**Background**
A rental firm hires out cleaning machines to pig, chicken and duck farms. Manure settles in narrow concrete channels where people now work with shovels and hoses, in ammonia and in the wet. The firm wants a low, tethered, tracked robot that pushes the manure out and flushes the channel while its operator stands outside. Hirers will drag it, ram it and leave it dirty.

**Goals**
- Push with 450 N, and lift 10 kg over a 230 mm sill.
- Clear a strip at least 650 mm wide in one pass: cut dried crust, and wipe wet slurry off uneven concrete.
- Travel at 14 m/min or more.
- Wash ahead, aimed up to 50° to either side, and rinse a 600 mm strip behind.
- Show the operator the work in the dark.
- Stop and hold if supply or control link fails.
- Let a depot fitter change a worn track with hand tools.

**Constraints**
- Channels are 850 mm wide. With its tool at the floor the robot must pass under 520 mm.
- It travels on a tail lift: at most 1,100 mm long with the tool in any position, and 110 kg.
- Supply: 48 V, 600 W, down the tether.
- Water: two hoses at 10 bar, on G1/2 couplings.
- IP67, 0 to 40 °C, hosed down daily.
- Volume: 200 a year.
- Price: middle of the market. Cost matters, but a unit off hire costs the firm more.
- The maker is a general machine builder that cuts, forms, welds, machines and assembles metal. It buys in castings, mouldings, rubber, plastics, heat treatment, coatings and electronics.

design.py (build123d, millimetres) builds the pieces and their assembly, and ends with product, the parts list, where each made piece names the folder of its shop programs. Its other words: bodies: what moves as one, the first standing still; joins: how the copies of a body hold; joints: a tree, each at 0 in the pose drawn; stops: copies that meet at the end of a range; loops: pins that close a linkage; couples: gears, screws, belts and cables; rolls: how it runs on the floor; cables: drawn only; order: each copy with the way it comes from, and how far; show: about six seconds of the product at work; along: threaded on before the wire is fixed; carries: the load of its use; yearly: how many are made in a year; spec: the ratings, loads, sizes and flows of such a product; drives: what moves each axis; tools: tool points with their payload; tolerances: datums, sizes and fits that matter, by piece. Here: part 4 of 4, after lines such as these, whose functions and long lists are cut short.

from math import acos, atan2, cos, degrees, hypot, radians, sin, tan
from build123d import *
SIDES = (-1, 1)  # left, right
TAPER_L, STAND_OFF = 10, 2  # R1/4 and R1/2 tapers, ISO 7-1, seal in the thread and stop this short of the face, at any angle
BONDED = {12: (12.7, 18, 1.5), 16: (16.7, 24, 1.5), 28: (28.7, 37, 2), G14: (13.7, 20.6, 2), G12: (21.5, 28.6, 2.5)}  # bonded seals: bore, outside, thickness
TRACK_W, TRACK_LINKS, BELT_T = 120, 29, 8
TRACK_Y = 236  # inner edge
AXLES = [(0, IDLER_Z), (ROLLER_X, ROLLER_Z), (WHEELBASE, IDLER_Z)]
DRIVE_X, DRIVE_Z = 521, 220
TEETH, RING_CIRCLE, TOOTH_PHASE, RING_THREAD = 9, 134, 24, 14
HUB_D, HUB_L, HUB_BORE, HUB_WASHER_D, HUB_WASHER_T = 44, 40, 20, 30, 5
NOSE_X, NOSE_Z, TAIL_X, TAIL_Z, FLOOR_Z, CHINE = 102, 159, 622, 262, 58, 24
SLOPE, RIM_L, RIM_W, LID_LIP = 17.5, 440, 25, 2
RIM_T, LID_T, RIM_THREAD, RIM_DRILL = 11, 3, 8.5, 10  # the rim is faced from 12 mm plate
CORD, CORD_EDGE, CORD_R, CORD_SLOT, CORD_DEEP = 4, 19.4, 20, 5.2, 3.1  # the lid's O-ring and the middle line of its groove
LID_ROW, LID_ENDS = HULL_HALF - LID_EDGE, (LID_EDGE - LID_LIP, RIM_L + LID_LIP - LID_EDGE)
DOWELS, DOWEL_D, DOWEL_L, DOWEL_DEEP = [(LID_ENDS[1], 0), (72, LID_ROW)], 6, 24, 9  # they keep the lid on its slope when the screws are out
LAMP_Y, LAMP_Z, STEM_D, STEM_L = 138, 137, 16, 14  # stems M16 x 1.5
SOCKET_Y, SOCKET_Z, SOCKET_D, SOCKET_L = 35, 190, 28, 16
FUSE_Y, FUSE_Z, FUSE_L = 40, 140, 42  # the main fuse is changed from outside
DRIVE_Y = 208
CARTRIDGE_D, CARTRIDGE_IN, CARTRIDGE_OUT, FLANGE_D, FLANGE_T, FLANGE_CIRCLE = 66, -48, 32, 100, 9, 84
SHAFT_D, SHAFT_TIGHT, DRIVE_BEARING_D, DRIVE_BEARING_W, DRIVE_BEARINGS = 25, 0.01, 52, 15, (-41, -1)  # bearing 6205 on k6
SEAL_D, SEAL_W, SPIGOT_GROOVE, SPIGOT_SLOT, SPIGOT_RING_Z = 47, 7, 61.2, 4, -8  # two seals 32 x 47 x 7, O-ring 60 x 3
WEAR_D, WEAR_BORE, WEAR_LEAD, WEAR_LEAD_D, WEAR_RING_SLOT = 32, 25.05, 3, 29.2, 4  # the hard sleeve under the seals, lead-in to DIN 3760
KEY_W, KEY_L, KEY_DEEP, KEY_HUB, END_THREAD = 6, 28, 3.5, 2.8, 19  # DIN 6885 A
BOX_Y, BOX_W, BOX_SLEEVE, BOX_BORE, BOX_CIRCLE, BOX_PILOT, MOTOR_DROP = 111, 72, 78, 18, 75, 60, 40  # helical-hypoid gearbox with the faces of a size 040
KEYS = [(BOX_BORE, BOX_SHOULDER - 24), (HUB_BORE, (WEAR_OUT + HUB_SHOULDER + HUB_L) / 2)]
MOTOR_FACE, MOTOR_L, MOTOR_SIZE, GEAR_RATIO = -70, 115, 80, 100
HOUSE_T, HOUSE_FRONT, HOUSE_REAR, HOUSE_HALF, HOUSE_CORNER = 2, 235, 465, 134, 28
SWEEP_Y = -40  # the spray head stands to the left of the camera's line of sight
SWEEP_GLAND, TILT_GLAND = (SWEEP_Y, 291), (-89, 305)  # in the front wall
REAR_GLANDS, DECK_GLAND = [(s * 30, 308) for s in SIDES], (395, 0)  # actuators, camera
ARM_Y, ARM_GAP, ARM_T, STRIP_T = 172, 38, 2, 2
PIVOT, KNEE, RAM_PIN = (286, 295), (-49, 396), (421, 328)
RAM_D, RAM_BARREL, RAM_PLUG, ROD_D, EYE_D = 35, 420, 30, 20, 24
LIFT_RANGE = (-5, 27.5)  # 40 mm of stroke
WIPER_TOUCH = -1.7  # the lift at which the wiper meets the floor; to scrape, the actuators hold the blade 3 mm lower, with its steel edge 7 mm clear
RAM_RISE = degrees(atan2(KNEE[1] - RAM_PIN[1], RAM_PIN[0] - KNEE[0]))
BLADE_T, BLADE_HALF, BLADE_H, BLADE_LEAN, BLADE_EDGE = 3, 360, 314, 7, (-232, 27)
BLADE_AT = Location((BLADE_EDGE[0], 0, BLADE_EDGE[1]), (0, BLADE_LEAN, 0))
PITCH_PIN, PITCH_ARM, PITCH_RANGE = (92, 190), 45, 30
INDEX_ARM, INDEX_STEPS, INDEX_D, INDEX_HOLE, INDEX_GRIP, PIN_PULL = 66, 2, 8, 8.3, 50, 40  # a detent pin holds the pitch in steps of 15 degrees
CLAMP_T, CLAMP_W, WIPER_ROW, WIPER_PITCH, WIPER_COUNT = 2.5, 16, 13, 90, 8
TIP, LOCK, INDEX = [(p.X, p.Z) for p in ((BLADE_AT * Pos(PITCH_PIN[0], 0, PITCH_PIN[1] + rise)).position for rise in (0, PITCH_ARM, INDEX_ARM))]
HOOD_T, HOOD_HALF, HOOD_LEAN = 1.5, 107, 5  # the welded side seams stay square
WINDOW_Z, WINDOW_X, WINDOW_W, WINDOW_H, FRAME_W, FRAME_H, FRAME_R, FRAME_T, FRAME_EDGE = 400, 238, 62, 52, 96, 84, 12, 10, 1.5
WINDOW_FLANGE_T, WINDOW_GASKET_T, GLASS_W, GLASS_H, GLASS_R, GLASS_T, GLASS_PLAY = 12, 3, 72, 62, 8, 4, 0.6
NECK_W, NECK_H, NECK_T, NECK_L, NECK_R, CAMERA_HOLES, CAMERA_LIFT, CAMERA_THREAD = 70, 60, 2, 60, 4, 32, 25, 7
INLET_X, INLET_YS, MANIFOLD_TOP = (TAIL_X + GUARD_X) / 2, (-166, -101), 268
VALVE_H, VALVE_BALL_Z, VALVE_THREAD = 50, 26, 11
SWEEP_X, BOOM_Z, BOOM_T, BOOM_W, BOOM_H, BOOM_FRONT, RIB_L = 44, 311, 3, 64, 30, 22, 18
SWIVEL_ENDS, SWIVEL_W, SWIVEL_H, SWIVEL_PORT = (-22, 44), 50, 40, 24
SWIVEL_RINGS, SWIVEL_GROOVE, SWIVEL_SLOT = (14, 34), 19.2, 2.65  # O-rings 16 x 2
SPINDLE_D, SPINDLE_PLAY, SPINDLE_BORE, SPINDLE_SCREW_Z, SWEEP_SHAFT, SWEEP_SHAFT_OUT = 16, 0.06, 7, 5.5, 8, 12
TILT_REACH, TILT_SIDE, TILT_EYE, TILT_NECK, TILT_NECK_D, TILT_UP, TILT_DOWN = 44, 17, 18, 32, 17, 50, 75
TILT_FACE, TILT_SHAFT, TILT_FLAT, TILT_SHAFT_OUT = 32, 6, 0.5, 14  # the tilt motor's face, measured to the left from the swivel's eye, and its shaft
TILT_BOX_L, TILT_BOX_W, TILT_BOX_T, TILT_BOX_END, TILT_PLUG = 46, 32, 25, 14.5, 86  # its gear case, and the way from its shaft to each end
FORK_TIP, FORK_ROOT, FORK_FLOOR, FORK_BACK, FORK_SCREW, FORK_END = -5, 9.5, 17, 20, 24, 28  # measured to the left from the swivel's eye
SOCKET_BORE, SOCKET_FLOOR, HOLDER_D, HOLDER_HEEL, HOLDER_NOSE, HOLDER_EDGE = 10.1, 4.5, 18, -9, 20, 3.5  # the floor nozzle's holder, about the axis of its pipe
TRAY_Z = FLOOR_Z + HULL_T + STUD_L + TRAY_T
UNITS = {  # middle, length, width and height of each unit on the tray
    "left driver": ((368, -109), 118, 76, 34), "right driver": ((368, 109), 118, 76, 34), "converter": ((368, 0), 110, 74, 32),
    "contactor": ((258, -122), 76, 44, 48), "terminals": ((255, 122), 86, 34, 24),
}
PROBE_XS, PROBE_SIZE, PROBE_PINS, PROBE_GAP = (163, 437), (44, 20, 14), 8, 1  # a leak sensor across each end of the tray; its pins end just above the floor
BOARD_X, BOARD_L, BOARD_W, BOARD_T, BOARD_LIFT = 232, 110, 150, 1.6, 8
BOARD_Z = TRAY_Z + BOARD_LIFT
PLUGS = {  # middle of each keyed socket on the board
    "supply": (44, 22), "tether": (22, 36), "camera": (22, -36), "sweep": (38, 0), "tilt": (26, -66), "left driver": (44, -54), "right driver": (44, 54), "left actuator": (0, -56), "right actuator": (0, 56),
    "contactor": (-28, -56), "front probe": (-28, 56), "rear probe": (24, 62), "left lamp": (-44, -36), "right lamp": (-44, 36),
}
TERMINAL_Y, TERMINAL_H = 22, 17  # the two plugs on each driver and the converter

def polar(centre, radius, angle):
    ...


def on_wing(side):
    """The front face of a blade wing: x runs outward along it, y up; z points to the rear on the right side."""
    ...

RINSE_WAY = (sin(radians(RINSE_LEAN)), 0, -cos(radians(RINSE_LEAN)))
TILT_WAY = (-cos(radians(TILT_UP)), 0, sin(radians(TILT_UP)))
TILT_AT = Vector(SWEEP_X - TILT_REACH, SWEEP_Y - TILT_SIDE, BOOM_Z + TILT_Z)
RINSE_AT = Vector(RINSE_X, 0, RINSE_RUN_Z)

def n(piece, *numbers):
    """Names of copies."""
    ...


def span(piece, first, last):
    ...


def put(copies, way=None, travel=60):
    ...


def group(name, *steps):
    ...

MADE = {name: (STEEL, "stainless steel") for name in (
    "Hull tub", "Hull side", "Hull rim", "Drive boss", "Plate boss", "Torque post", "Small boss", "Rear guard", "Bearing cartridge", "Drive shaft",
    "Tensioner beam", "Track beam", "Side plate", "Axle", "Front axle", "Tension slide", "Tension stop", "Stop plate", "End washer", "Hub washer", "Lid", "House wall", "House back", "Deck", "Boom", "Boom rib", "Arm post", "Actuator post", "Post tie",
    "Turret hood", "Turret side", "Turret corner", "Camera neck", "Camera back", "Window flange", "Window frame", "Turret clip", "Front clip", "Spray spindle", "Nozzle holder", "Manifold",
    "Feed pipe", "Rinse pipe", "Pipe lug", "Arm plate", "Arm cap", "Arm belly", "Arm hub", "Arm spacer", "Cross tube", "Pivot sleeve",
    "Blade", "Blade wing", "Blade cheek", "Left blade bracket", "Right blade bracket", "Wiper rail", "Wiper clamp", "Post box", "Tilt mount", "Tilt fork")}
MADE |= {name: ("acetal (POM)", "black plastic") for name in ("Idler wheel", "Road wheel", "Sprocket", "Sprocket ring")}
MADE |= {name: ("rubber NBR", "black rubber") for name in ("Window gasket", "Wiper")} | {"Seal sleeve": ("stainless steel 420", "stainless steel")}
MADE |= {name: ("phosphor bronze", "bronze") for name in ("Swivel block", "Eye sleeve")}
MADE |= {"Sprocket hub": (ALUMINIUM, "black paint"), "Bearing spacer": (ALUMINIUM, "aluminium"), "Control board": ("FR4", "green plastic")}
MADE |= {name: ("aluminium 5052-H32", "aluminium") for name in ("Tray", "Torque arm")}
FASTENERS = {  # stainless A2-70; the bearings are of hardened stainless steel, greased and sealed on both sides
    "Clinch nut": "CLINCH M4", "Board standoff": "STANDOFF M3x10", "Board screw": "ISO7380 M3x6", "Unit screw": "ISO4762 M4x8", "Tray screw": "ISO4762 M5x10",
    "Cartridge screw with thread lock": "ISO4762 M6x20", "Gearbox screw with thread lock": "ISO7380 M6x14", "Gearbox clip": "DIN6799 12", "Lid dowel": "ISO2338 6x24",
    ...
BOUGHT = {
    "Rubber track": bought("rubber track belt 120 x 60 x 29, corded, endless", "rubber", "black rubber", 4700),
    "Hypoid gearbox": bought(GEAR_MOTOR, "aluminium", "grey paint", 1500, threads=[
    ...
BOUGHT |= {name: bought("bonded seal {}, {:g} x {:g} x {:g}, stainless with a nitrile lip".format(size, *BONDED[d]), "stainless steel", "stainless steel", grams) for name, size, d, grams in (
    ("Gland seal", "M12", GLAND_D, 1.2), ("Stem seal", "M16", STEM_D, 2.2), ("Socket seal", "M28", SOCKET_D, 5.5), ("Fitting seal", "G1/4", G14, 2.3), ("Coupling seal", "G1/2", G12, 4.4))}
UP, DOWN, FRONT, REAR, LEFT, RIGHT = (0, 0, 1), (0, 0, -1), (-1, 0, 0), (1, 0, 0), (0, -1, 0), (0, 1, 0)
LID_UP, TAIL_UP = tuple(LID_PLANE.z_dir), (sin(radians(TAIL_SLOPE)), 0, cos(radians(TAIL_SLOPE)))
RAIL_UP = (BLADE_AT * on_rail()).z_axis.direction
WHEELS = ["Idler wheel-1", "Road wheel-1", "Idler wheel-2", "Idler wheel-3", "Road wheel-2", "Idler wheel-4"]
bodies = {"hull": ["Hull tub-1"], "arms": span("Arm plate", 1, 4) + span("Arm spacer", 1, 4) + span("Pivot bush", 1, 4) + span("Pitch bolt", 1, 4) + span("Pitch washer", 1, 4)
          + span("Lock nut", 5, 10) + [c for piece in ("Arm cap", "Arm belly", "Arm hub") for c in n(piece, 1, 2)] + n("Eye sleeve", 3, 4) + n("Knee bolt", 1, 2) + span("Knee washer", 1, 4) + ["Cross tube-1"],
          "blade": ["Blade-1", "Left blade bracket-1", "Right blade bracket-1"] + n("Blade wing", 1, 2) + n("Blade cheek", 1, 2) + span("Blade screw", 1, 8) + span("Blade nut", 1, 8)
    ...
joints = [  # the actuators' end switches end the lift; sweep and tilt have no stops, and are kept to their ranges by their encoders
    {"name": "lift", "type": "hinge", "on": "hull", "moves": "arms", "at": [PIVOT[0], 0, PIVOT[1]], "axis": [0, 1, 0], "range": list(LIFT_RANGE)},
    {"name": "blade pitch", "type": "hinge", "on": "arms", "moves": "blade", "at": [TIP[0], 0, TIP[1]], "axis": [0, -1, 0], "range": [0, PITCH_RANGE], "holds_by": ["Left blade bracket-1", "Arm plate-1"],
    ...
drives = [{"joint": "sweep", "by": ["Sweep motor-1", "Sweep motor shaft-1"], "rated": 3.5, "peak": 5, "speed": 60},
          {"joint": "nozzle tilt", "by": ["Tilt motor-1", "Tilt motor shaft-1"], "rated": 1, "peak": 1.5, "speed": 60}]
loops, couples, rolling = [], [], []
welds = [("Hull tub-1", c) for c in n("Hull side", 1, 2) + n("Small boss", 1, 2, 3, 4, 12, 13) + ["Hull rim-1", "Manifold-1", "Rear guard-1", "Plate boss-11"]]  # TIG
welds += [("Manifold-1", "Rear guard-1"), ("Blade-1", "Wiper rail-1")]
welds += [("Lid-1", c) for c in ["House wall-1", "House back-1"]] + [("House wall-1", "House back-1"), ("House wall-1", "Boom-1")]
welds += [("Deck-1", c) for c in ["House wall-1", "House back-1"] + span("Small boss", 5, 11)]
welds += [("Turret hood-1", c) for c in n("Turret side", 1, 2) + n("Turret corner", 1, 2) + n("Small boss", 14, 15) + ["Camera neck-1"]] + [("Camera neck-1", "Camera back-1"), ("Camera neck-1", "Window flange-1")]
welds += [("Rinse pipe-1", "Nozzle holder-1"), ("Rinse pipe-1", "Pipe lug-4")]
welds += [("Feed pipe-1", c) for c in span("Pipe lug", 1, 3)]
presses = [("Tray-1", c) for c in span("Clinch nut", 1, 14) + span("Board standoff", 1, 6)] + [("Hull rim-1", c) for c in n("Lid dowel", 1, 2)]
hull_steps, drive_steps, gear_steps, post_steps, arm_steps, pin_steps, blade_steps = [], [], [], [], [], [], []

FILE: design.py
for k, (side, s) in enumerate(zip(("left", "right"), SIDES), 1):
    outside, inside, pair, four = (0, s, 0), (0, -s, 0), (2 * k - 1, 2 * k), range(4 * k - 3, 4 * k + 1)
    nine, axles = range(TEETH * (k - 1) + 1, TEETH * k + 1), range(3 * k - 2, 3 * k + 1)
    plate_bosses, axle_bosses = span("Plate boss", 5 * k - 4, 5 * k - 2), n("Plate boss", 5 * k - 1, 5 * k)
    inner_screws, outer_screws = n("Sprocket screw with locking patch", *nine), n("Sprocket screw with locking patch", *[j + 2 * TEETH for j in nine])
    bodies[f"{side} sprocket"] = [f"{piece}-{k}" for piece in ("Drive shaft", "Crown wheel", "Gearbox clip", "Seal sleeve", "Sleeve O-ring", "Sprocket hub", "Sprocket", "Sprocket ring", "Hub washer")] \
        + inner_screws + outer_screws + n("Key", *pair) + n("Drive bearing inner", *pair) + n("End screw with thread lock", k)
    bodies |= {f"{side} rotor": n("Track motor rotor", k), f"{side} actuator": n("Lift actuator", k), f"{side} rod": n("Actuator rod", k), f"{side} valve": n("Valve handle", k), f"{side} pitch pin": n("Pitch pin", k)}
    joints += [
        {"name": f"{side} track", "type": "hinge", "on": "hull", "moves": f"{side} sprocket", "at": [DRIVE_X, s * DRIVE_Y, DRIVE_Z], "axis": [0, -1, 0]},
        {"name": f"{side} rotor", "type": "hinge", "on": "hull", "moves": f"{side} rotor", "at": [DRIVE_X + MOTOR_FACE, s * BOX_Y, DRIVE_Z - MOTOR_DROP], "axis": [1, 0, 0]},
        {"name": f"{side} actuator swing", "type": "hinge", "on": "hull", "moves": f"{side} actuator", "at": [RAM_PIN[0], s * ARM_Y, RAM_PIN[1]], "axis": [0, 1, 0]},
        {"name": f"{side} actuator stroke", "type": "slide", "on": f"{side} actuator", "moves": f"{side} rod", "at": [KNEE[0], s * ARM_Y, KNEE[1]],
         "axis": [-cos(radians(RAM_RISE)), 0, sin(radians(RAM_RISE))]},
        {"name": f"{side} valve", "type": "hinge", "on": "hull", "moves": f"{side} valve", "at": [INLET_X, INLET_YS[k - 1], MANIFOLD_TOP + STAND_OFF + VALVE_BALL_Z], "axis": [0, 1, 0], "range": [0, 90],
         "holds_by": [f"Valve handle-{k}", f"Ball valve-{k}"]},
        {"name": f"{side} pitch pin", "type": "slide", "on": "arms", "moves": f"{side} pitch pin", "at": [INDEX[0], s * ARM_Y, INDEX[1]], "axis": list(outside), "range": [0, PIN_PULL], "comes_out": True},
    ]
    loops += [{"between": [f"{side} rod", "arms"], "at": [KNEE[0], s * ARM_Y, KNEE[1]], "axis": [0, 1, 0]}]
    couples += [{"follows": f"{side} rotor", "drive": f"{side} track", "ratio": GEAR_RATIO, "between": [f"Track motor rotor-{k}", f"Crown wheel-{k}"], "unit": True}]
    drives += [{"joint": f"{side} track", "by": [f"Track motor stator-{k}", f"Track motor rotor-{k}"], "rated": 29, "peak": 45, "speed": 180, "brake": True}]
    welds += [(f"Hull side-{k}", c) for c in ["Hull rim-1", f"Drive boss-{k}", f"Torque post-{k}", f"Tensioner beam-{k}", f"Track beam-{k}"] + plate_bosses]
    welds += [(f"Track beam-{k}", c) for c in axle_bosses + n("Tensioner beam", k)] + [("Hull tub-1", f"Torque post-{k}"), ("House wall-1", f"Boom rib-{k}"), (f"Turret side-{k}", f"Turret corner-{k}")]
    welds += [("Lid-1", f"{piece}-{k}") for piece in ("Arm post", "Actuator post", "Post tie", "Boom rib")]
    welds += [(f"Post tie-{k}", f"Actuator post-{k}"), (f"Post tie-{k}", f"Post box-{k}"), (f"Arm post-{k}", f"Post box-{k}")]
    welds += [(plate, c) for plate in n("Arm plate", *pair) for c in (f"Arm cap-{k}", f"Arm belly-{k}", f"Arm hub-{k}")]
    welds += [(f"Arm plate-{pair[0]}", c) for c in n("Arm spacer", *pair) + ["Cross tube-1"]]
    welds += [("Blade-1", f"Blade wing-{k}"), ("Blade-1", f"Blade cheek-{k}"), (f"Blade wing-{k}", f"Blade cheek-{k}")]
    presses += [(f"Drive shaft-{k}", c) for c in n("Drive bearing inner", *pair)] + [(f"Bearing cartridge-{k}", c) for c in n("Shaft seal", *pair)]
    presses += [(f"Arm hub-{k}", c) for c in n("Pivot bush", *pair)] + [(f"Torque arm-{k}", f"Torque bush-{k}")]
    bearing = lambda kind, j: [f"{kind} bearing outer-{j}", f"{kind} bearing inner-{j}"]
    hull_steps += [group(f"{side} beam", put(n("Track beam", k)), put(n("Tensioner beam", k), FRONT), put(axle_bosses, outside)),
                   put(n("Hull side", k), outside), put(n("Drive boss", k) + plate_bosses, outside), put([f"@{side} beam"], outside), put(n("Torque post", k), inside)]
    drive_steps += [
        group(f"{side} shaft", put(n("Drive shaft", k)), put(bearing("Drive", pair[0]), inside, 130), put(bearing("Drive", pair[1]), outside, 90)),
        group(f"{side} cartridge", put(n("Bearing cartridge", k)), put([f"@{side} shaft"], inside, 130), put(n("Circlip", k), inside, 110),
              put(n("Seal sleeve", k), outside), put(n("Sleeve O-ring", k), outside), *[put([seal], outside) for seal in n("Shaft seal", *pair)],
              put(n("Cartridge O-ring", k), inside, 140), put(n("Key", *pair), (cos(radians(TOOTH_PHASE)), 0, sin(radians(TOOTH_PHASE))), 20)),
        put([f"@{side} cartridge"], outside, 160), put(span("Cartridge screw with thread lock", 6 * k - 5, 6 * k), outside),
        group(f"{side} gear motor", put([f"{piece}-{k}" for piece in ("Hypoid gearbox", "Crown wheel", "Track motor stator", "Track motor rotor")]), put(n("Torque arm", k), outside),
              put(n("Gearbox screw with thread lock", *four) + n("Torque bush", k), outside)),
        {"put": [f"@{side} gear motor"], "path": [[0, -s * 95, 0], [-130, 0, 0], [0, 0, 250]]}, put(n("Gearbox clip", k), Vector(-1, 0, 1).normalized(), 40),
    ]
    gear_steps += [  # the jack screw sets the front axle along its slot and the axle screw clamps it; it is drawn set, as part of the hull
        put(n("Side plate", k), outside, 90), put(n("Plate screw with thread lock", *axles), outside), put(n("Tension stop", k), FRONT, 180), put(n("Stop plate", k), outside),
        put(n("Stop screw with thread lock", *pair), outside), put(n("Tension slide", k), FRONT, 90), put(n("Jack screw with locking patch", k), FRONT, 170),
        group(f"{side} sprocket", put(n("Sprocket hub", k)), put(n("Sprocket", k), outside), put(inner_screws, inside)),
        put([f"@{side} sprocket"], outside), put(n("Hub washer", k), outside, 110), put(n("End screw with thread lock", k), outside, 120),
    ]
    for j, place, (x, z), stub_axle in zip(axles, ("front", "middle", "rear"), AXLES, n("Front axle", k) + n("Axle", *pair)):
        name, wheel = f"{side} {place} wheel", WHEELS[j - 1]
        bodies[name] = [wheel] + n("Wheel bearing outer", 2 * j - 1, 2 * j) + n("Wheel O-ring", 2 * j - 1, 2 * j)
        joints += [{"name": name, "type": "hinge", "on": "hull", "moves": name, "at": [x, s * (TRACK_Y + TRACK_W / 2), z], "axis": [0, -1, 0]}]
        couples += [{"follows": name, "drive": f"{side} track", "between": [wheel, f"Sprocket-{k}"], "belt": f"Rubber track-{k}"}]
        presses += [(wheel, c) for c in n("Wheel bearing outer", 2 * j - 1, 2 * j)]
        gear_steps += [group(name, put([wheel]), put(n("Wheel O-ring", 2 * j - 1), inside, 15), put(n("Wheel O-ring", 2 * j), outside, 15), put(bearing("Wheel", 2 * j - 1), inside),
                             put(n("Bearing spacer", j), outside, 130), put(bearing("Wheel", 2 * j), outside), put([stub_axle], inside, 140)),
                       put([f"@{name}"], outside), put(n("End washer", j), outside), put(n("Axle screw with thread lock", j), outside, 170)]
    rolling += [[f"{side} front wheel", WHEELS[3 * k - 3]], [f"{side} rear wheel", WHEELS[3 * k - 1]]]
    # with the front axle run in, the belt is hooked over sprocket and rear wheel and wound onto the front one; it comes off the same way
    gear_steps += [{"put": n("Rubber track", k), "in_place": "wound"}, put(n("Sprocket ring", k), outside), put(outer_screws, outside)]
    post_steps += [group(f"{side} posts", put(n("Post tie", k)), put(n("Post box", k) + n("Actuator post", k), outside), put(n("Arm post", k), outside))]
    arm_steps += [group(f"{side} arm", put(n("Arm plate", pair[0])), put(n("Arm spacer", *pair) + n("Arm cap", k) + n("Arm belly", k) + n("Arm hub", k), outside),
                        put(n("Arm plate", pair[1]), outside))]
    pin_steps += [
        put(n("Lock nut", k), FRONT), put(n("Pivot washer", k), outside, 20), put(n("Pivot bolt", k), outside, 80),
        group(f"{side} actuator", put(n("Lift actuator", k) + n("Actuator rod", k)), put(n("Eye sleeve", k, 2 + k), outside)),
        {"put": [f"@{side} actuator"], "path": [[0, 0, 12], [90, 0, 0], [0, 0, 100]]},
        put(n("Lock nut", 2 + k), UP), put(n("Knee washer", pair[0]), outside, 20), put(n("Eye bolt", k) + n("Knee bolt", k), outside, 70),
        put(n("Knee washer", pair[1]), inside, 30), put(n("Lock nut", 4 + k), inside, 30),
    ]
    blade_steps += [put(n("Blade wing", k), REAR), put(n("Blade cheek", k), outside)]
drives += [{"joint": "lift", "by": ["Lift actuator-1", "Actuator rod-1"], "rated": 175, "peak": 185, "speed": 4}]  # both actuators together, on their shortest lever of 44 mm

order = [
    put(["Hull tub-1"]), put(span("Small boss", 1, 4), UP), *hull_steps, put(["Hull rim-1"], LID_UP),
    put(["Plate boss-11", "Manifold-1"] + n("Small boss", 12, 13), REAR), put(["Rear guard-1"], REAR, 100),
    put(n("Lid dowel", 1, 2), LID_UP, 20), put(n("Stem seal", 1, 2), FRONT), put(n("Lamp", 1, 2) + n("Lamp lens", 1, 2), FRONT), put(n("Lamp nut", 1, 2), REAR, 80),
    put(["Socket seal-1", "Stem seal-3"], REAR, 80), put(["Tether socket-1", "Fuse holder-1", "Recovery eye-1"], REAR, 80),
    {"put": ["Socket nut-1", "Fuse nut-1"], "path": [[-170, 0, 0], [0, 0, 200]]},
    put(["Gland seal-7"], TAIL_UP, 30), put(["Vent plug-1"], TAIL_UP, 30), put(["Gland nut-6"], [-v for v in TAIL_UP], 25),
    group("tray", put(["Tray-1"]), put(span("Clinch nut", 1, 14) + span("Board standoff", 1, 6), DOWN, 20),
          put(n("Motor driver", 1, 2) + n("Leak sensor", 1, 2) + ["Converter-1", "Contactor-1", "Terminal block-1", "Control board-1"], UP),
          put(span("Unit screw", 1, 14) + span("Board screw", 1, 6), UP)),
    put(["@tray"], UP, 260), put(span("Tray screw", 1, 4), UP), *drive_steps, *gear_steps,
    group("turret", put(["Window flange-1"]), put(["Camera neck-1"], REAR), put(["Camera back-1"], REAR), put(["Turret hood-1"], REAR, 100), put(["Turret side-1"], LEFT), put(["Turret side-2"], RIGHT),
          put(["Turret corner-1"], LEFT), put(["Turret corner-2"], RIGHT), put(n("Small boss", 14, 15), REAR, 30), put(["Gland seal-6", "Stem seal-4"], REAR, 30),
          put(["Cable gland-6", "Spare gland-1"], REAR, 30), put(["Spare gland nut-1"], FRONT, 30),
          put(span("Camera pillar", 1, 4), FRONT, 100), put(["Camera-1"], FRONT, 80), put(span("Board screw", 7, 10) + ["Lens collar-1"], FRONT, 80),
          put(["Window gasket-1"], FRONT), put(["Window glass-1"], FRONT), put(["Window frame-1"], FRONT), put(span("Window screw", 1, 12), FRONT),
          *[step for k, s in enumerate(SIDES, 1) for way in [Vector(0, s * cos(radians(HOOD_LEAN)), sin(radians(HOOD_LEAN)))]
            for step in (put(n("Turret clip", k), way), put(n("Clip screw", k), way), put(n("Clip nut", k), -way, 20))]),
    group("deck", put(["Deck-1"]), put(span("Small boss", 5, 11), DOWN)),
    group("spray head", put(["Spray spindle-1"]), put(["Spindle plug-1"], UP), put(["Tilt joint-1", "Tilt eye-1"] + n("Tilt O-ring", 1, 2), FRONT), put(["Fan nozzle-1"], TILT_WAY)),
    group("swivel", put(["Swivel block-1"]), put(n("Spindle O-ring", 1), DOWN, 20), put(n("Spindle O-ring", 2), UP, 14), put(["Fitting seal-3"], RIGHT), put(["Pipe fitting-3"], RIGHT)),
    group("tilt drive", put(["Tilt mount-1"]), put(["Tilt motor-1", "Tilt motor shaft-1"], LEFT, 30), put(span("Tilt screw with thread lock", 1, 4), RIGHT, 70),
          put(["Tilt fork-1"], RIGHT, 70), put(["Set screw with thread lock-2"], Vector(LEFT).cross(Vector(TILT_WAY)), 30)),
    *post_steps,
    group("lid", put(["Lid-1"]), put(["House wall-1"], UP), put(["House back-1"] + n("Boom rib", 1, 2), UP), put(["@deck"], UP), put(["Boom-1"], FRONT),
          put(["@left posts"], UP), put(["@right posts"], UP),
          *[step for copies, way, travel in (((1, 2), REAR, 25), ((3,), UP, 90), ((4, 5), FRONT, 25))
            for step in (put(n("Gland seal", *copies), way, 20), put(n("Cable gland", *copies), way, 20), put(n("Gland nut", *copies), -Vector(way), travel))],
          put(["Sweep motor-1", "Sweep motor shaft-1"], DOWN, 55), put(["@swivel"], UP), put(["@spray head"], UP),
          put(span("Swivel screw", 1, 4), UP, 70), put(["Set screw with thread lock-1"], FRONT, 30),  # the spindle has centred the block on the motor's shaft before its screws go in
          put(["@tilt drive"], LEFT, 70), put(n("Mount screw with thread lock", 1, 2), UP, 30),  # the mount is slid until the fork is centred on the eye, and then tightened
          put(n("Front clip", 1, 2), UP), put(n("Clip screw", 7, 8) + ["Deck screw-1"], UP), put(["@turret"], UP), put(n("Clip screw", 3, 4), FRONT, 30), put(n("Clip screw", 5, 6), UP)),
    put(["Lid O-ring-1"], LID_UP), put(["@lid"], LID_UP), put(span("Lid screw with thread lock", 2, 16), LID_UP, 12),
    {"put": ["Lid screw with thread lock-1"], "path": [[14 * v for v in LID_UP], [-150, 0, 0]]},
    put(n("Ball valve", 1, 2) + n("Valve handle", 1, 2), UP),  # screwed in with the handles off, which would strike the guard
    put(n("Coupling seal", 1, 2), UP), put(n("Quick coupling", 1, 2) + n("Coupling sleeve", 1, 2), UP),
    put(["Fitting seal-1"], RIGHT), put(["Pipe fitting-1"], RIGHT), put(["Fitting seal-2"], DOWN), put(["Pipe fitting-2"], DOWN),
    group("feed pipe", put(["Feed pipe-1"]), put(n("Pipe lug", 1, 2), DOWN), put(["Pipe lug-3"], FRONT)),
    group("rinse pipe", put(["Rinse pipe-1"]), put(["Pipe lug-4"], REAR), put(["Nozzle holder-1"], RIGHT), put(["Floor nozzle-1"], RINSE_WAY)),
    {"put": ["@feed pipe"], "path": [[0, 11.2, 0], [0, 0, 250]]}, put(["@rinse pipe"], DOWN, 100), put(n("Clip screw", 9, 10), UP), put(n("Clip screw", 11, 12), REAR),
    *arm_steps,
    group("arms", put(["@left arm"]), put(["Cross tube-1"], RIGHT), put(["@right arm"], RIGHT), put(n("Pivot bush", 2, 3), LEFT, 20), put(n("Pivot bush", 1, 4), RIGHT, 20),
          put(n("Pivot sleeve", 1), LEFT), put(n("Pivot sleeve", 2), RIGHT)),
    put(["@arms"], UP, 250), *pin_steps,
    group("blade", put(["Blade-1"]), *blade_steps, put(["Wiper rail-1"], REAR), put(["Wiper-1"], RAIL_UP, 30), put(["Wiper clamp-1"], RAIL_UP, 30),
          put(span("Wiper nut", 1, WIPER_COUNT), -RAIL_UP.cross(Vector(RIGHT)), 40), put(span("Wiper screw", 1, WIPER_COUNT), RAIL_UP, 30), put(["Left blade bracket-1", "Right blade bracket-1"], REAR),
          *[put(span(piece, 4 * k - 3, 4 * k), (BLADE_AT * Location(on_wing(s))).z_axis.direction * s * way, 30) for k, s in enumerate(SIDES, 1) for piece, way in (("Blade screw", -1), ("Blade nut", 1))]),
    put(["@blade"], FRONT, 120),
    *[step for k, s in enumerate(SIDES, 1) for step in (put(n("Pitch bolt", 2 * k - 1, 2 * k), (0, s, 0), 70), put(n("Pitch washer", 2 * k - 1, 2 * k), (0, -s, 0), 30),
                                                       put(n("Lock nut", 5 + 2 * k, 6 + 2 * k), (0, -s, 0), 30), put(n("Pitch pin", k), (0, s, 0), 70))],
]


def cable(d, finish, *corners, loop=()):
    """Runs straight between the corners, and bends round them; a free loop may lead on to a moving body."""
    points, radius = [Vector(p) for p in corners], 3.6 * d
    marks = [(points[0], (points[1] - points[0]).normalized())]
    for a, b, c in zip(points, points[1:], points[2:]):
        into, onward = (b - a).normalized(), (c - b).normalized()
        angle = radians(into.get_angle(onward)) / 2
        marks += [(b - into * radius * tan(angle), into), (b + (onward - into).normalized() * radius * (1 / cos(angle) - 1), (into + onward).normalized()), (b + onward * radius * tan(angle), onward)]
    marks += [(points[-1], (points[-1] - points[-2]).normalized())]
    return {"d": d, "finish": finish, "through": [["hull", list(p), list(way)] for p, way in marks] + list(loop)}


def over(point, z):
    return (point[0], point[1], z)


def hop(d, finish, start, z, *way):
    """From one terminal up to the height z, across, and down onto another."""
    return cable(d, finish, start, over(start, z), *[over(p, z) for p in way], way[-1])


def plug(name):
    return (BOARD_X + PLUGS[name][0], PLUGS[name][1], BOARD_Z + BOARD_T + 2)


def stud(name, dx=0, dy=0):
    (x, y), _, _, height = UNITS[name]
    return (x + dx, y + dy, TRAY_Z + height)


def terminal(name, dy):
    (x, y), length, _, _ = UNITS[name]
    return (x + 5.5 - length / 2, y + dy, TRAY_Z + TERMINAL_H)


# Rails
#   48 V, 20 A: from the console down the tether, through the 15 A fuse in the rear wall; all drives at their peak take 12 A. The console's stop button cuts it, and the pump.
#     Console, pump, hoses and tether are left out; the tether's strength member is shackled to the recovery eye.
#   48 V switched: contactor, terminal block, two drivers limited to 5 A. The board drops the contactor when the link fails or water gets in; on a leak the console cuts the supply too.
#   24 V, 10 A: isolated converter, ahead of the contactor, to the control board (fused 10 A). Its ground goes up the tether on a core of its own, and carries no motor current.
#   5 V, 1 A: regulator on the board, for the controller, the transceivers and the sensors.
# Loads and sensors
#   Track motors: 2.6 A at 29 N m, 4.1 A at 45. Phases in one cable; Hall sensors, thermistor and spring brake in another, to drivers that take orders over isolated RS-485.
#     The brakes close when the contactor drops. A drive loses 40 W at its rating, to the air in the hull and so through its walls; its driver cuts the current back from 100 C.
#   Lift actuators: a 1.9 A bridge each; Hall pulses come back in the same six-core cable, keep the pair in step and stop the blade at its scraping height.
#   Sweep and tilt motors: a 2 A and a 0.3 A bridge; each one's absolute encoder shares its five-core cable. The tilt follows the lift, so that the fan passes under the raised blade or behind the lowered one.
#   Lamps and contactor coil: low-side switches with diodes. Leak sensors: an input each.
#   Camera and its infrared ring: 24 V and a twisted video pair in one cable; the pair is passed on to the tether.
# Plugs on the board; no lead fits a socket of another kind
#   JST VH: supply 2 pins. JST XH: lamps 2, drivers 3, camera 4, sweep 5, actuators 6. JST PH: contactor 2, leak sensors 3, tilt 5, tether 6.
BLACK, RED, GREY, PALE = "black rubber", "red plastic", "grey plastic", "white plastic"
SOCKET_IN, LOW_LANE, HIGH_LANE = TAIL_X + BONDED[SOCKET_D][2] - SOCKET_L, SOCKET_Z - 6, SOCKET_Z + 7
FUSE_IN, PROBE_TOP = TAIL_X + BONDED[STEM_D][2] - FUSE_L, TRAY_Z + PROBE_SIZE[2]
SLACK_X, SLACK_LOW, SLACK_HIGH = 490, 205, 255  # the lid's cables lie in loops, so that it lifts far enough to unplug them
RAM_LOOP = [(508, 42, 335, 0, 0.5, 0.9), (492, 85, 373, -0.3, 0.9, 0.3), (490, 146, 386, 0.2, 1, 0), (503, 186, 360, 0, 0.3, -1)]  # each actuator's cable stands in a free loop behind the turret
TILT_LOOP = [["hull", [186, -84, 320], [-0.7, 0.3, 0.6]], ["spray head", [132, -4, 346], [-0.65, 0, 0.75]],  # a free loop over the boom gives the tilt motor's cable its slack for the sweep
             ["spray head", list(TILT_AT + Vector(TILT_PLUG, -TILT_FACE - TILT_BOX_T / 2, 0)), list(FRONT)]]
cables = [
    cable(4.5, RED, (SOCKET_IN, SOCKET_Y - 6, LOW_LANE), (550, SOCKET_Y - 6, LOW_LANE), (550, FUSE_Y - 3, FUSE_Z), (FUSE_IN, FUSE_Y - 3, FUSE_Z)),
    cable(4.5, RED, (FUSE_IN, FUSE_Y + 3, FUSE_Z), (510, FUSE_Y + 3, FUSE_Z), (450, SOCKET_Y - 6, LOW_LANE), (296, SOCKET_Y - 6, LOW_LANE), (296, -85, 168),
          over(stud("contactor", -15, -10), 168), stud("contactor", -15, -10)),
    cable(4.5, BLACK, (SOCKET_IN, SOCKET_Y + 6, LOW_LANE), (305, SOCKET_Y + 6, LOW_LANE), over(stud("terminals", -16, -8), 160), stud("terminals", -16, -8)),
    cable(5, GREY, (SOCKET_IN, PLUGS["tether"][1], HIGH_LANE), over(plug("tether"), HIGH_LANE), plug("tether")),
    hop(4.5, RED, stud("contactor", 15, -10), 150, (288, -70), (288, 70), stud("terminals", -5, 8)),
    hop(6, BLACK, stud("terminals", 16), 138, (302, 40), (302, -40), terminal("left driver", 17)),
    hop(6, BLACK, stud("terminals", 28), 128, terminal("right driver", -19)),
    hop(3, RED, stud("contactor", -15, 0), 140, (300, -75), terminal("converter", -27)),
    hop(3, BLACK, stud("terminals", 5, -8), 128, (294, 40), (294, 0), terminal("converter", -17)),
    hop(5, BLACK, terminal("converter", TERMINAL_Y), 118, plug("supply")),
    hop(3, GREY, plug("contactor"), 142, stud("contactor", -15, 14)),
    hop(3, GREY, plug("front probe"), 112, (PROBE_XS[0], PLUGS["front probe"][1]), (PROBE_XS[0], 0, PROBE_TOP)),
    hop(3, GREY, plug("rear probe"), 162, (PROBE_XS[1], 0, PROBE_TOP)),
    cable(4.5, BLACK, (SWEEP_X + 128, *SWEEP_GLAND), (360, *SWEEP_GLAND), (360, SWEEP_Y, 222), over(plug("sweep"), 222), plug("sweep")),
    cable(4.5, BLACK, plug("tilt"), over(plug("tilt"), SLACK_LOW), (375, TILT_GLAND[0], SLACK_HIGH), (375, *TILT_GLAND), (HOUSE_FRONT - 22, *TILT_GLAND), loop=TILT_LOOP),
    cable(6, GREY, plug("camera"), over(plug("camera"), SLACK_LOW), (SLACK_X, -20, SLACK_LOW), (SLACK_X, -20, SLACK_HIGH), over(DECK_GLAND, SLACK_HIGH), over(DECK_GLAND, WINDOW_Z),
          (WINDOW_X + WINDOW_FLANGE_T + NECK_L - CAMERA_LIFT, 0, WINDOW_Z)),
]
for side, s, gland in zip(("left", "right"), SIDES, REAR_GLANDS):
    driver, ram, lamp, cap = f"{side} driver", f"{side} actuator", plug(f"{side} lamp"), DRIVE_X + MOTOR_FACE - MOTOR_L
    nub, along = polar(RAM_PIN, RAM_PLUG, -RAM_RISE), [-cos(radians(RAM_RISE)), 0, sin(radians(RAM_RISE))]
    cables += [cable(d, finish, (cap, s * (BOX_Y + off), DRIVE_Z - MOTOR_DROP), (terminal(driver, 0)[0], s * (BOX_Y + off), DRIVE_Z - MOTOR_DROP), (terminal(driver, 0)[0], s * (BOX_Y + off), TRAY_Z + TERMINAL_H))
               for d, finish, off in ((5.8, BLACK, 13), (5, GREY, 26))]
    cables += [
        hop(4, GREY, plug(driver), 116, terminal(driver, -s * 31)),
        cable(5, BLACK, (NOSE_X + STEM_L - BONDED[STEM_D][2], s * LAMP_Y, LAMP_Z), (NOSE_X + 43, s * LAMP_Y, LAMP_Z), over(lamp, LAMP_Z), lamp),
        cable(6, PALE, plug(ram), over(plug(ram), SLACK_LOW), *[(SLACK_X, plug(ram)[1], z) for z in (SLACK_LOW, SLACK_HIGH)], (400, gland[0], SLACK_HIGH), (400, *gland), (HOUSE_REAR + 20, *gland),
              loop=[["hull", [x, s * y, z], [dx, s * dy, dz]] for x, y, z, dx, dy, dz in RAM_LOOP] + [[ram, [nub[0], s * ARM_Y, nub[1]], along]]),
    ]

NOZZLES = [end + Vector(way) * (length + STAND_OFF + 6) for end, way, length in ((RINSE_AT, RINSE_WAY, HOLDER_NOSE), (TILT_AT, TILT_WAY, TILT_NECK))]

product = {
    "name": "Tracked barn manure cleaning robot",
    "yearly": 200,

    "pieces": {name: {"folder": name.lower().replace(" ", "_"), "material": material, "finish": finish} for name, (material, finish) in MADE.items()}
    | {name: {"bought": size, "material": "stainless steel", "finish": "stainless steel"} for name, size in FASTENERS.items()} | BOUGHT,
    "bodies": bodies,
    "joins": [[*pair, "weld"] for pair in welds] + [[*pair, "press"] for pair in presses]
    + [["Feed pipe-1", "Pipe fitting-1", "crimp"], ["Feed pipe-1", "Pipe fitting-3", "crimp"], ["Rinse pipe-1", "Pipe fitting-2", "crimp"]]  # ferrules, drawn onto the tube by their nuts
    + [[f"{clip}-{k}", f"{seat}-{k}", "snap"] for clip, seat in (("Circlip", "Bearing cartridge"), ("Gearbox clip", "Drive shaft")) for k in (1, 2)] + [["Lens collar-1", "Camera-1", "glue"]],
    "joints": joints,
    "stops": [{"joint": "blade pitch", "at": end, "between": ["Left blade bracket-1", "Pitch bolt-2"]} for end in (0, PITCH_RANGE)],
    "loops": loops,
    "couples": couples,
    "drives": drives,
    "rolls": {"along": [-1, 0, 0], "wheels": rolling, "driven_by": "left rear wheel"},  # the sprockets drive the belts, and the wheels roll inside them; speeds that differ steer
    "tools": [{"on": "Blade-1", "at": [BLADE_EDGE[0] + 30, 0, BLADE_EDGE[1] + 48], "payload_kg": 10}],
    "cables": cables,
    "order": order,
    "show": [{"move": {"lift": LIFT_RANGE[1], "nozzle tilt": TILT_UP + 30}, "seconds": 1}, {"move": {"sweep": 60, "left track": -120, "right track": -120}, "seconds": 0.8},
             {"move": {"sweep": -60, "left track": -280, "right track": -280}, "seconds": 1}, {"move": {"sweep": 0, "lift": WIPER_TOUCH, "nozzle tilt": TILT_UP + 70, "left track": -320, "right track": -320}, "seconds": 1.1},
             {"move": {"left track": 0, "right track": 0}, "seconds": 1.8}, {"move": {"lift": 0, "nozzle tilt": 0}, "seconds": 0.6}],
    "tolerances": {name: {"general": "ISO 2768-mK", **held} for name, held in {
        "Hull rim": {"datums": [[LID_ENDS[0], 0, RIM_T]], "features": [{"at": [CORD_EDGE - LID_LIP, 0, RIM_T - CORD_DEEP], "place": 0.05, "ra": 1.6}]
                     + [{"at": [*p, RIM_T - DOWEL_DEEP / 2], "d": DOWEL_D, "size": "H7"} for p in DOWELS]},
        "Drive boss": {"datums": [[0, 45, 0], [0, CARTRIDGE_D / 2, -10]], "features": [{"at": [0, CARTRIDGE_D / 2, -10], "size": "H7", "ra": 1.6}]},
        "Bearing cartridge": {"datums": [[0, 45, 0], [0, CARTRIDGE_D / 2, -20]], "features": [
            {"at": [0, DRIVE_BEARING_D / 2, -20], "size": "H7", "ra": 0.8}, {"at": [0, SEAL_D / 2, CARTRIDGE_OUT - 3], "size": "H8"}, {"at": [0, CARTRIDGE_D / 2, -20], "size": "h7"}]},
        "Drive shaft": {"features": [{"at": [0, SHAFT_D / 2, z + DRIVE_BEARING_W / 2], "size": "js6", "ra": 0.4} for z in DRIVE_BEARINGS]  # about 25.01, as 25 k6
                        + [{"at": [0, d / 2, z], "size": "h7"} for d, z in KEYS] + [{"at": [d / 2 - 2, s * KEY_W / 2, z], "place": 0.02} for d, z in KEYS for s in SIDES]},
        "Seal sleeve": {"features": [{"at": [0, WEAR_D / 2, 10], "size": "h8", "ra": 0.4}, {"at": [0, WEAR_BORE / 2, 10], "size": "H7"}]},
        "Sprocket hub": {"features": [{"at": [0, HUB_BORE / 2, HUB_L / 2], "size": "H7"}] + [{"at": [HUB_BORE / 2 + 1.5, s * KEY_W / 2, HUB_L / 2], "place": 0.015} for s in SIDES]},
        "Tilt fork": {"features": [{"at": [0, -TILT_SHAFT / 2, FORK_SCREW], "size": "H7"}]},
        "Swivel block": {"features": [{"at": [0, -SPINDLE_D / 2, SWIVEL_PORT], "size": "H7", "ra": 0.8}]},
        "Spray spindle": {"features": [{"at": [0, SPINDLE_D / 2, z], "size": "h7", "ra": 0.4} for z in SWIVEL_RINGS] + [{"at": [0, SWEEP_SHAFT / 2, SPINDLE_SCREW_Z], "size": "H7"}]},
    }.items()},
    "carries": [{"on": ["Blade-1"], "newtons": 100}],
    "spec": {
        "grams": 80000,
        "size": [920, 730, 460], "volts": 48, "watts": 600, "ip": 67, "use": "vehicle, wet", "celsius": [0, 40], "mates": [["Manifold-1", "G1/2"]],
        "loads": [{"on": "Blade-1", "newtons": 450, "way": [1, 0, 0], "at": [BLADE_EDGE[0] + 30, 0, BLADE_EDGE[1] + 48]}, {"in": "Manifold-1", "bar": 10}],
        "flows": [{"of": "water", "bar": 10, "in": [INLET_X, y, MANIFOLD_TOP + VALVE_H + 90], "out": list(nozzle), "open": {valve: 0}, "shut": {valve: 90}, "bore": 2}
                  for y, valve, nozzle in zip(INLET_YS, ("left valve", "right valve"), NOZZLES)],
    },
}
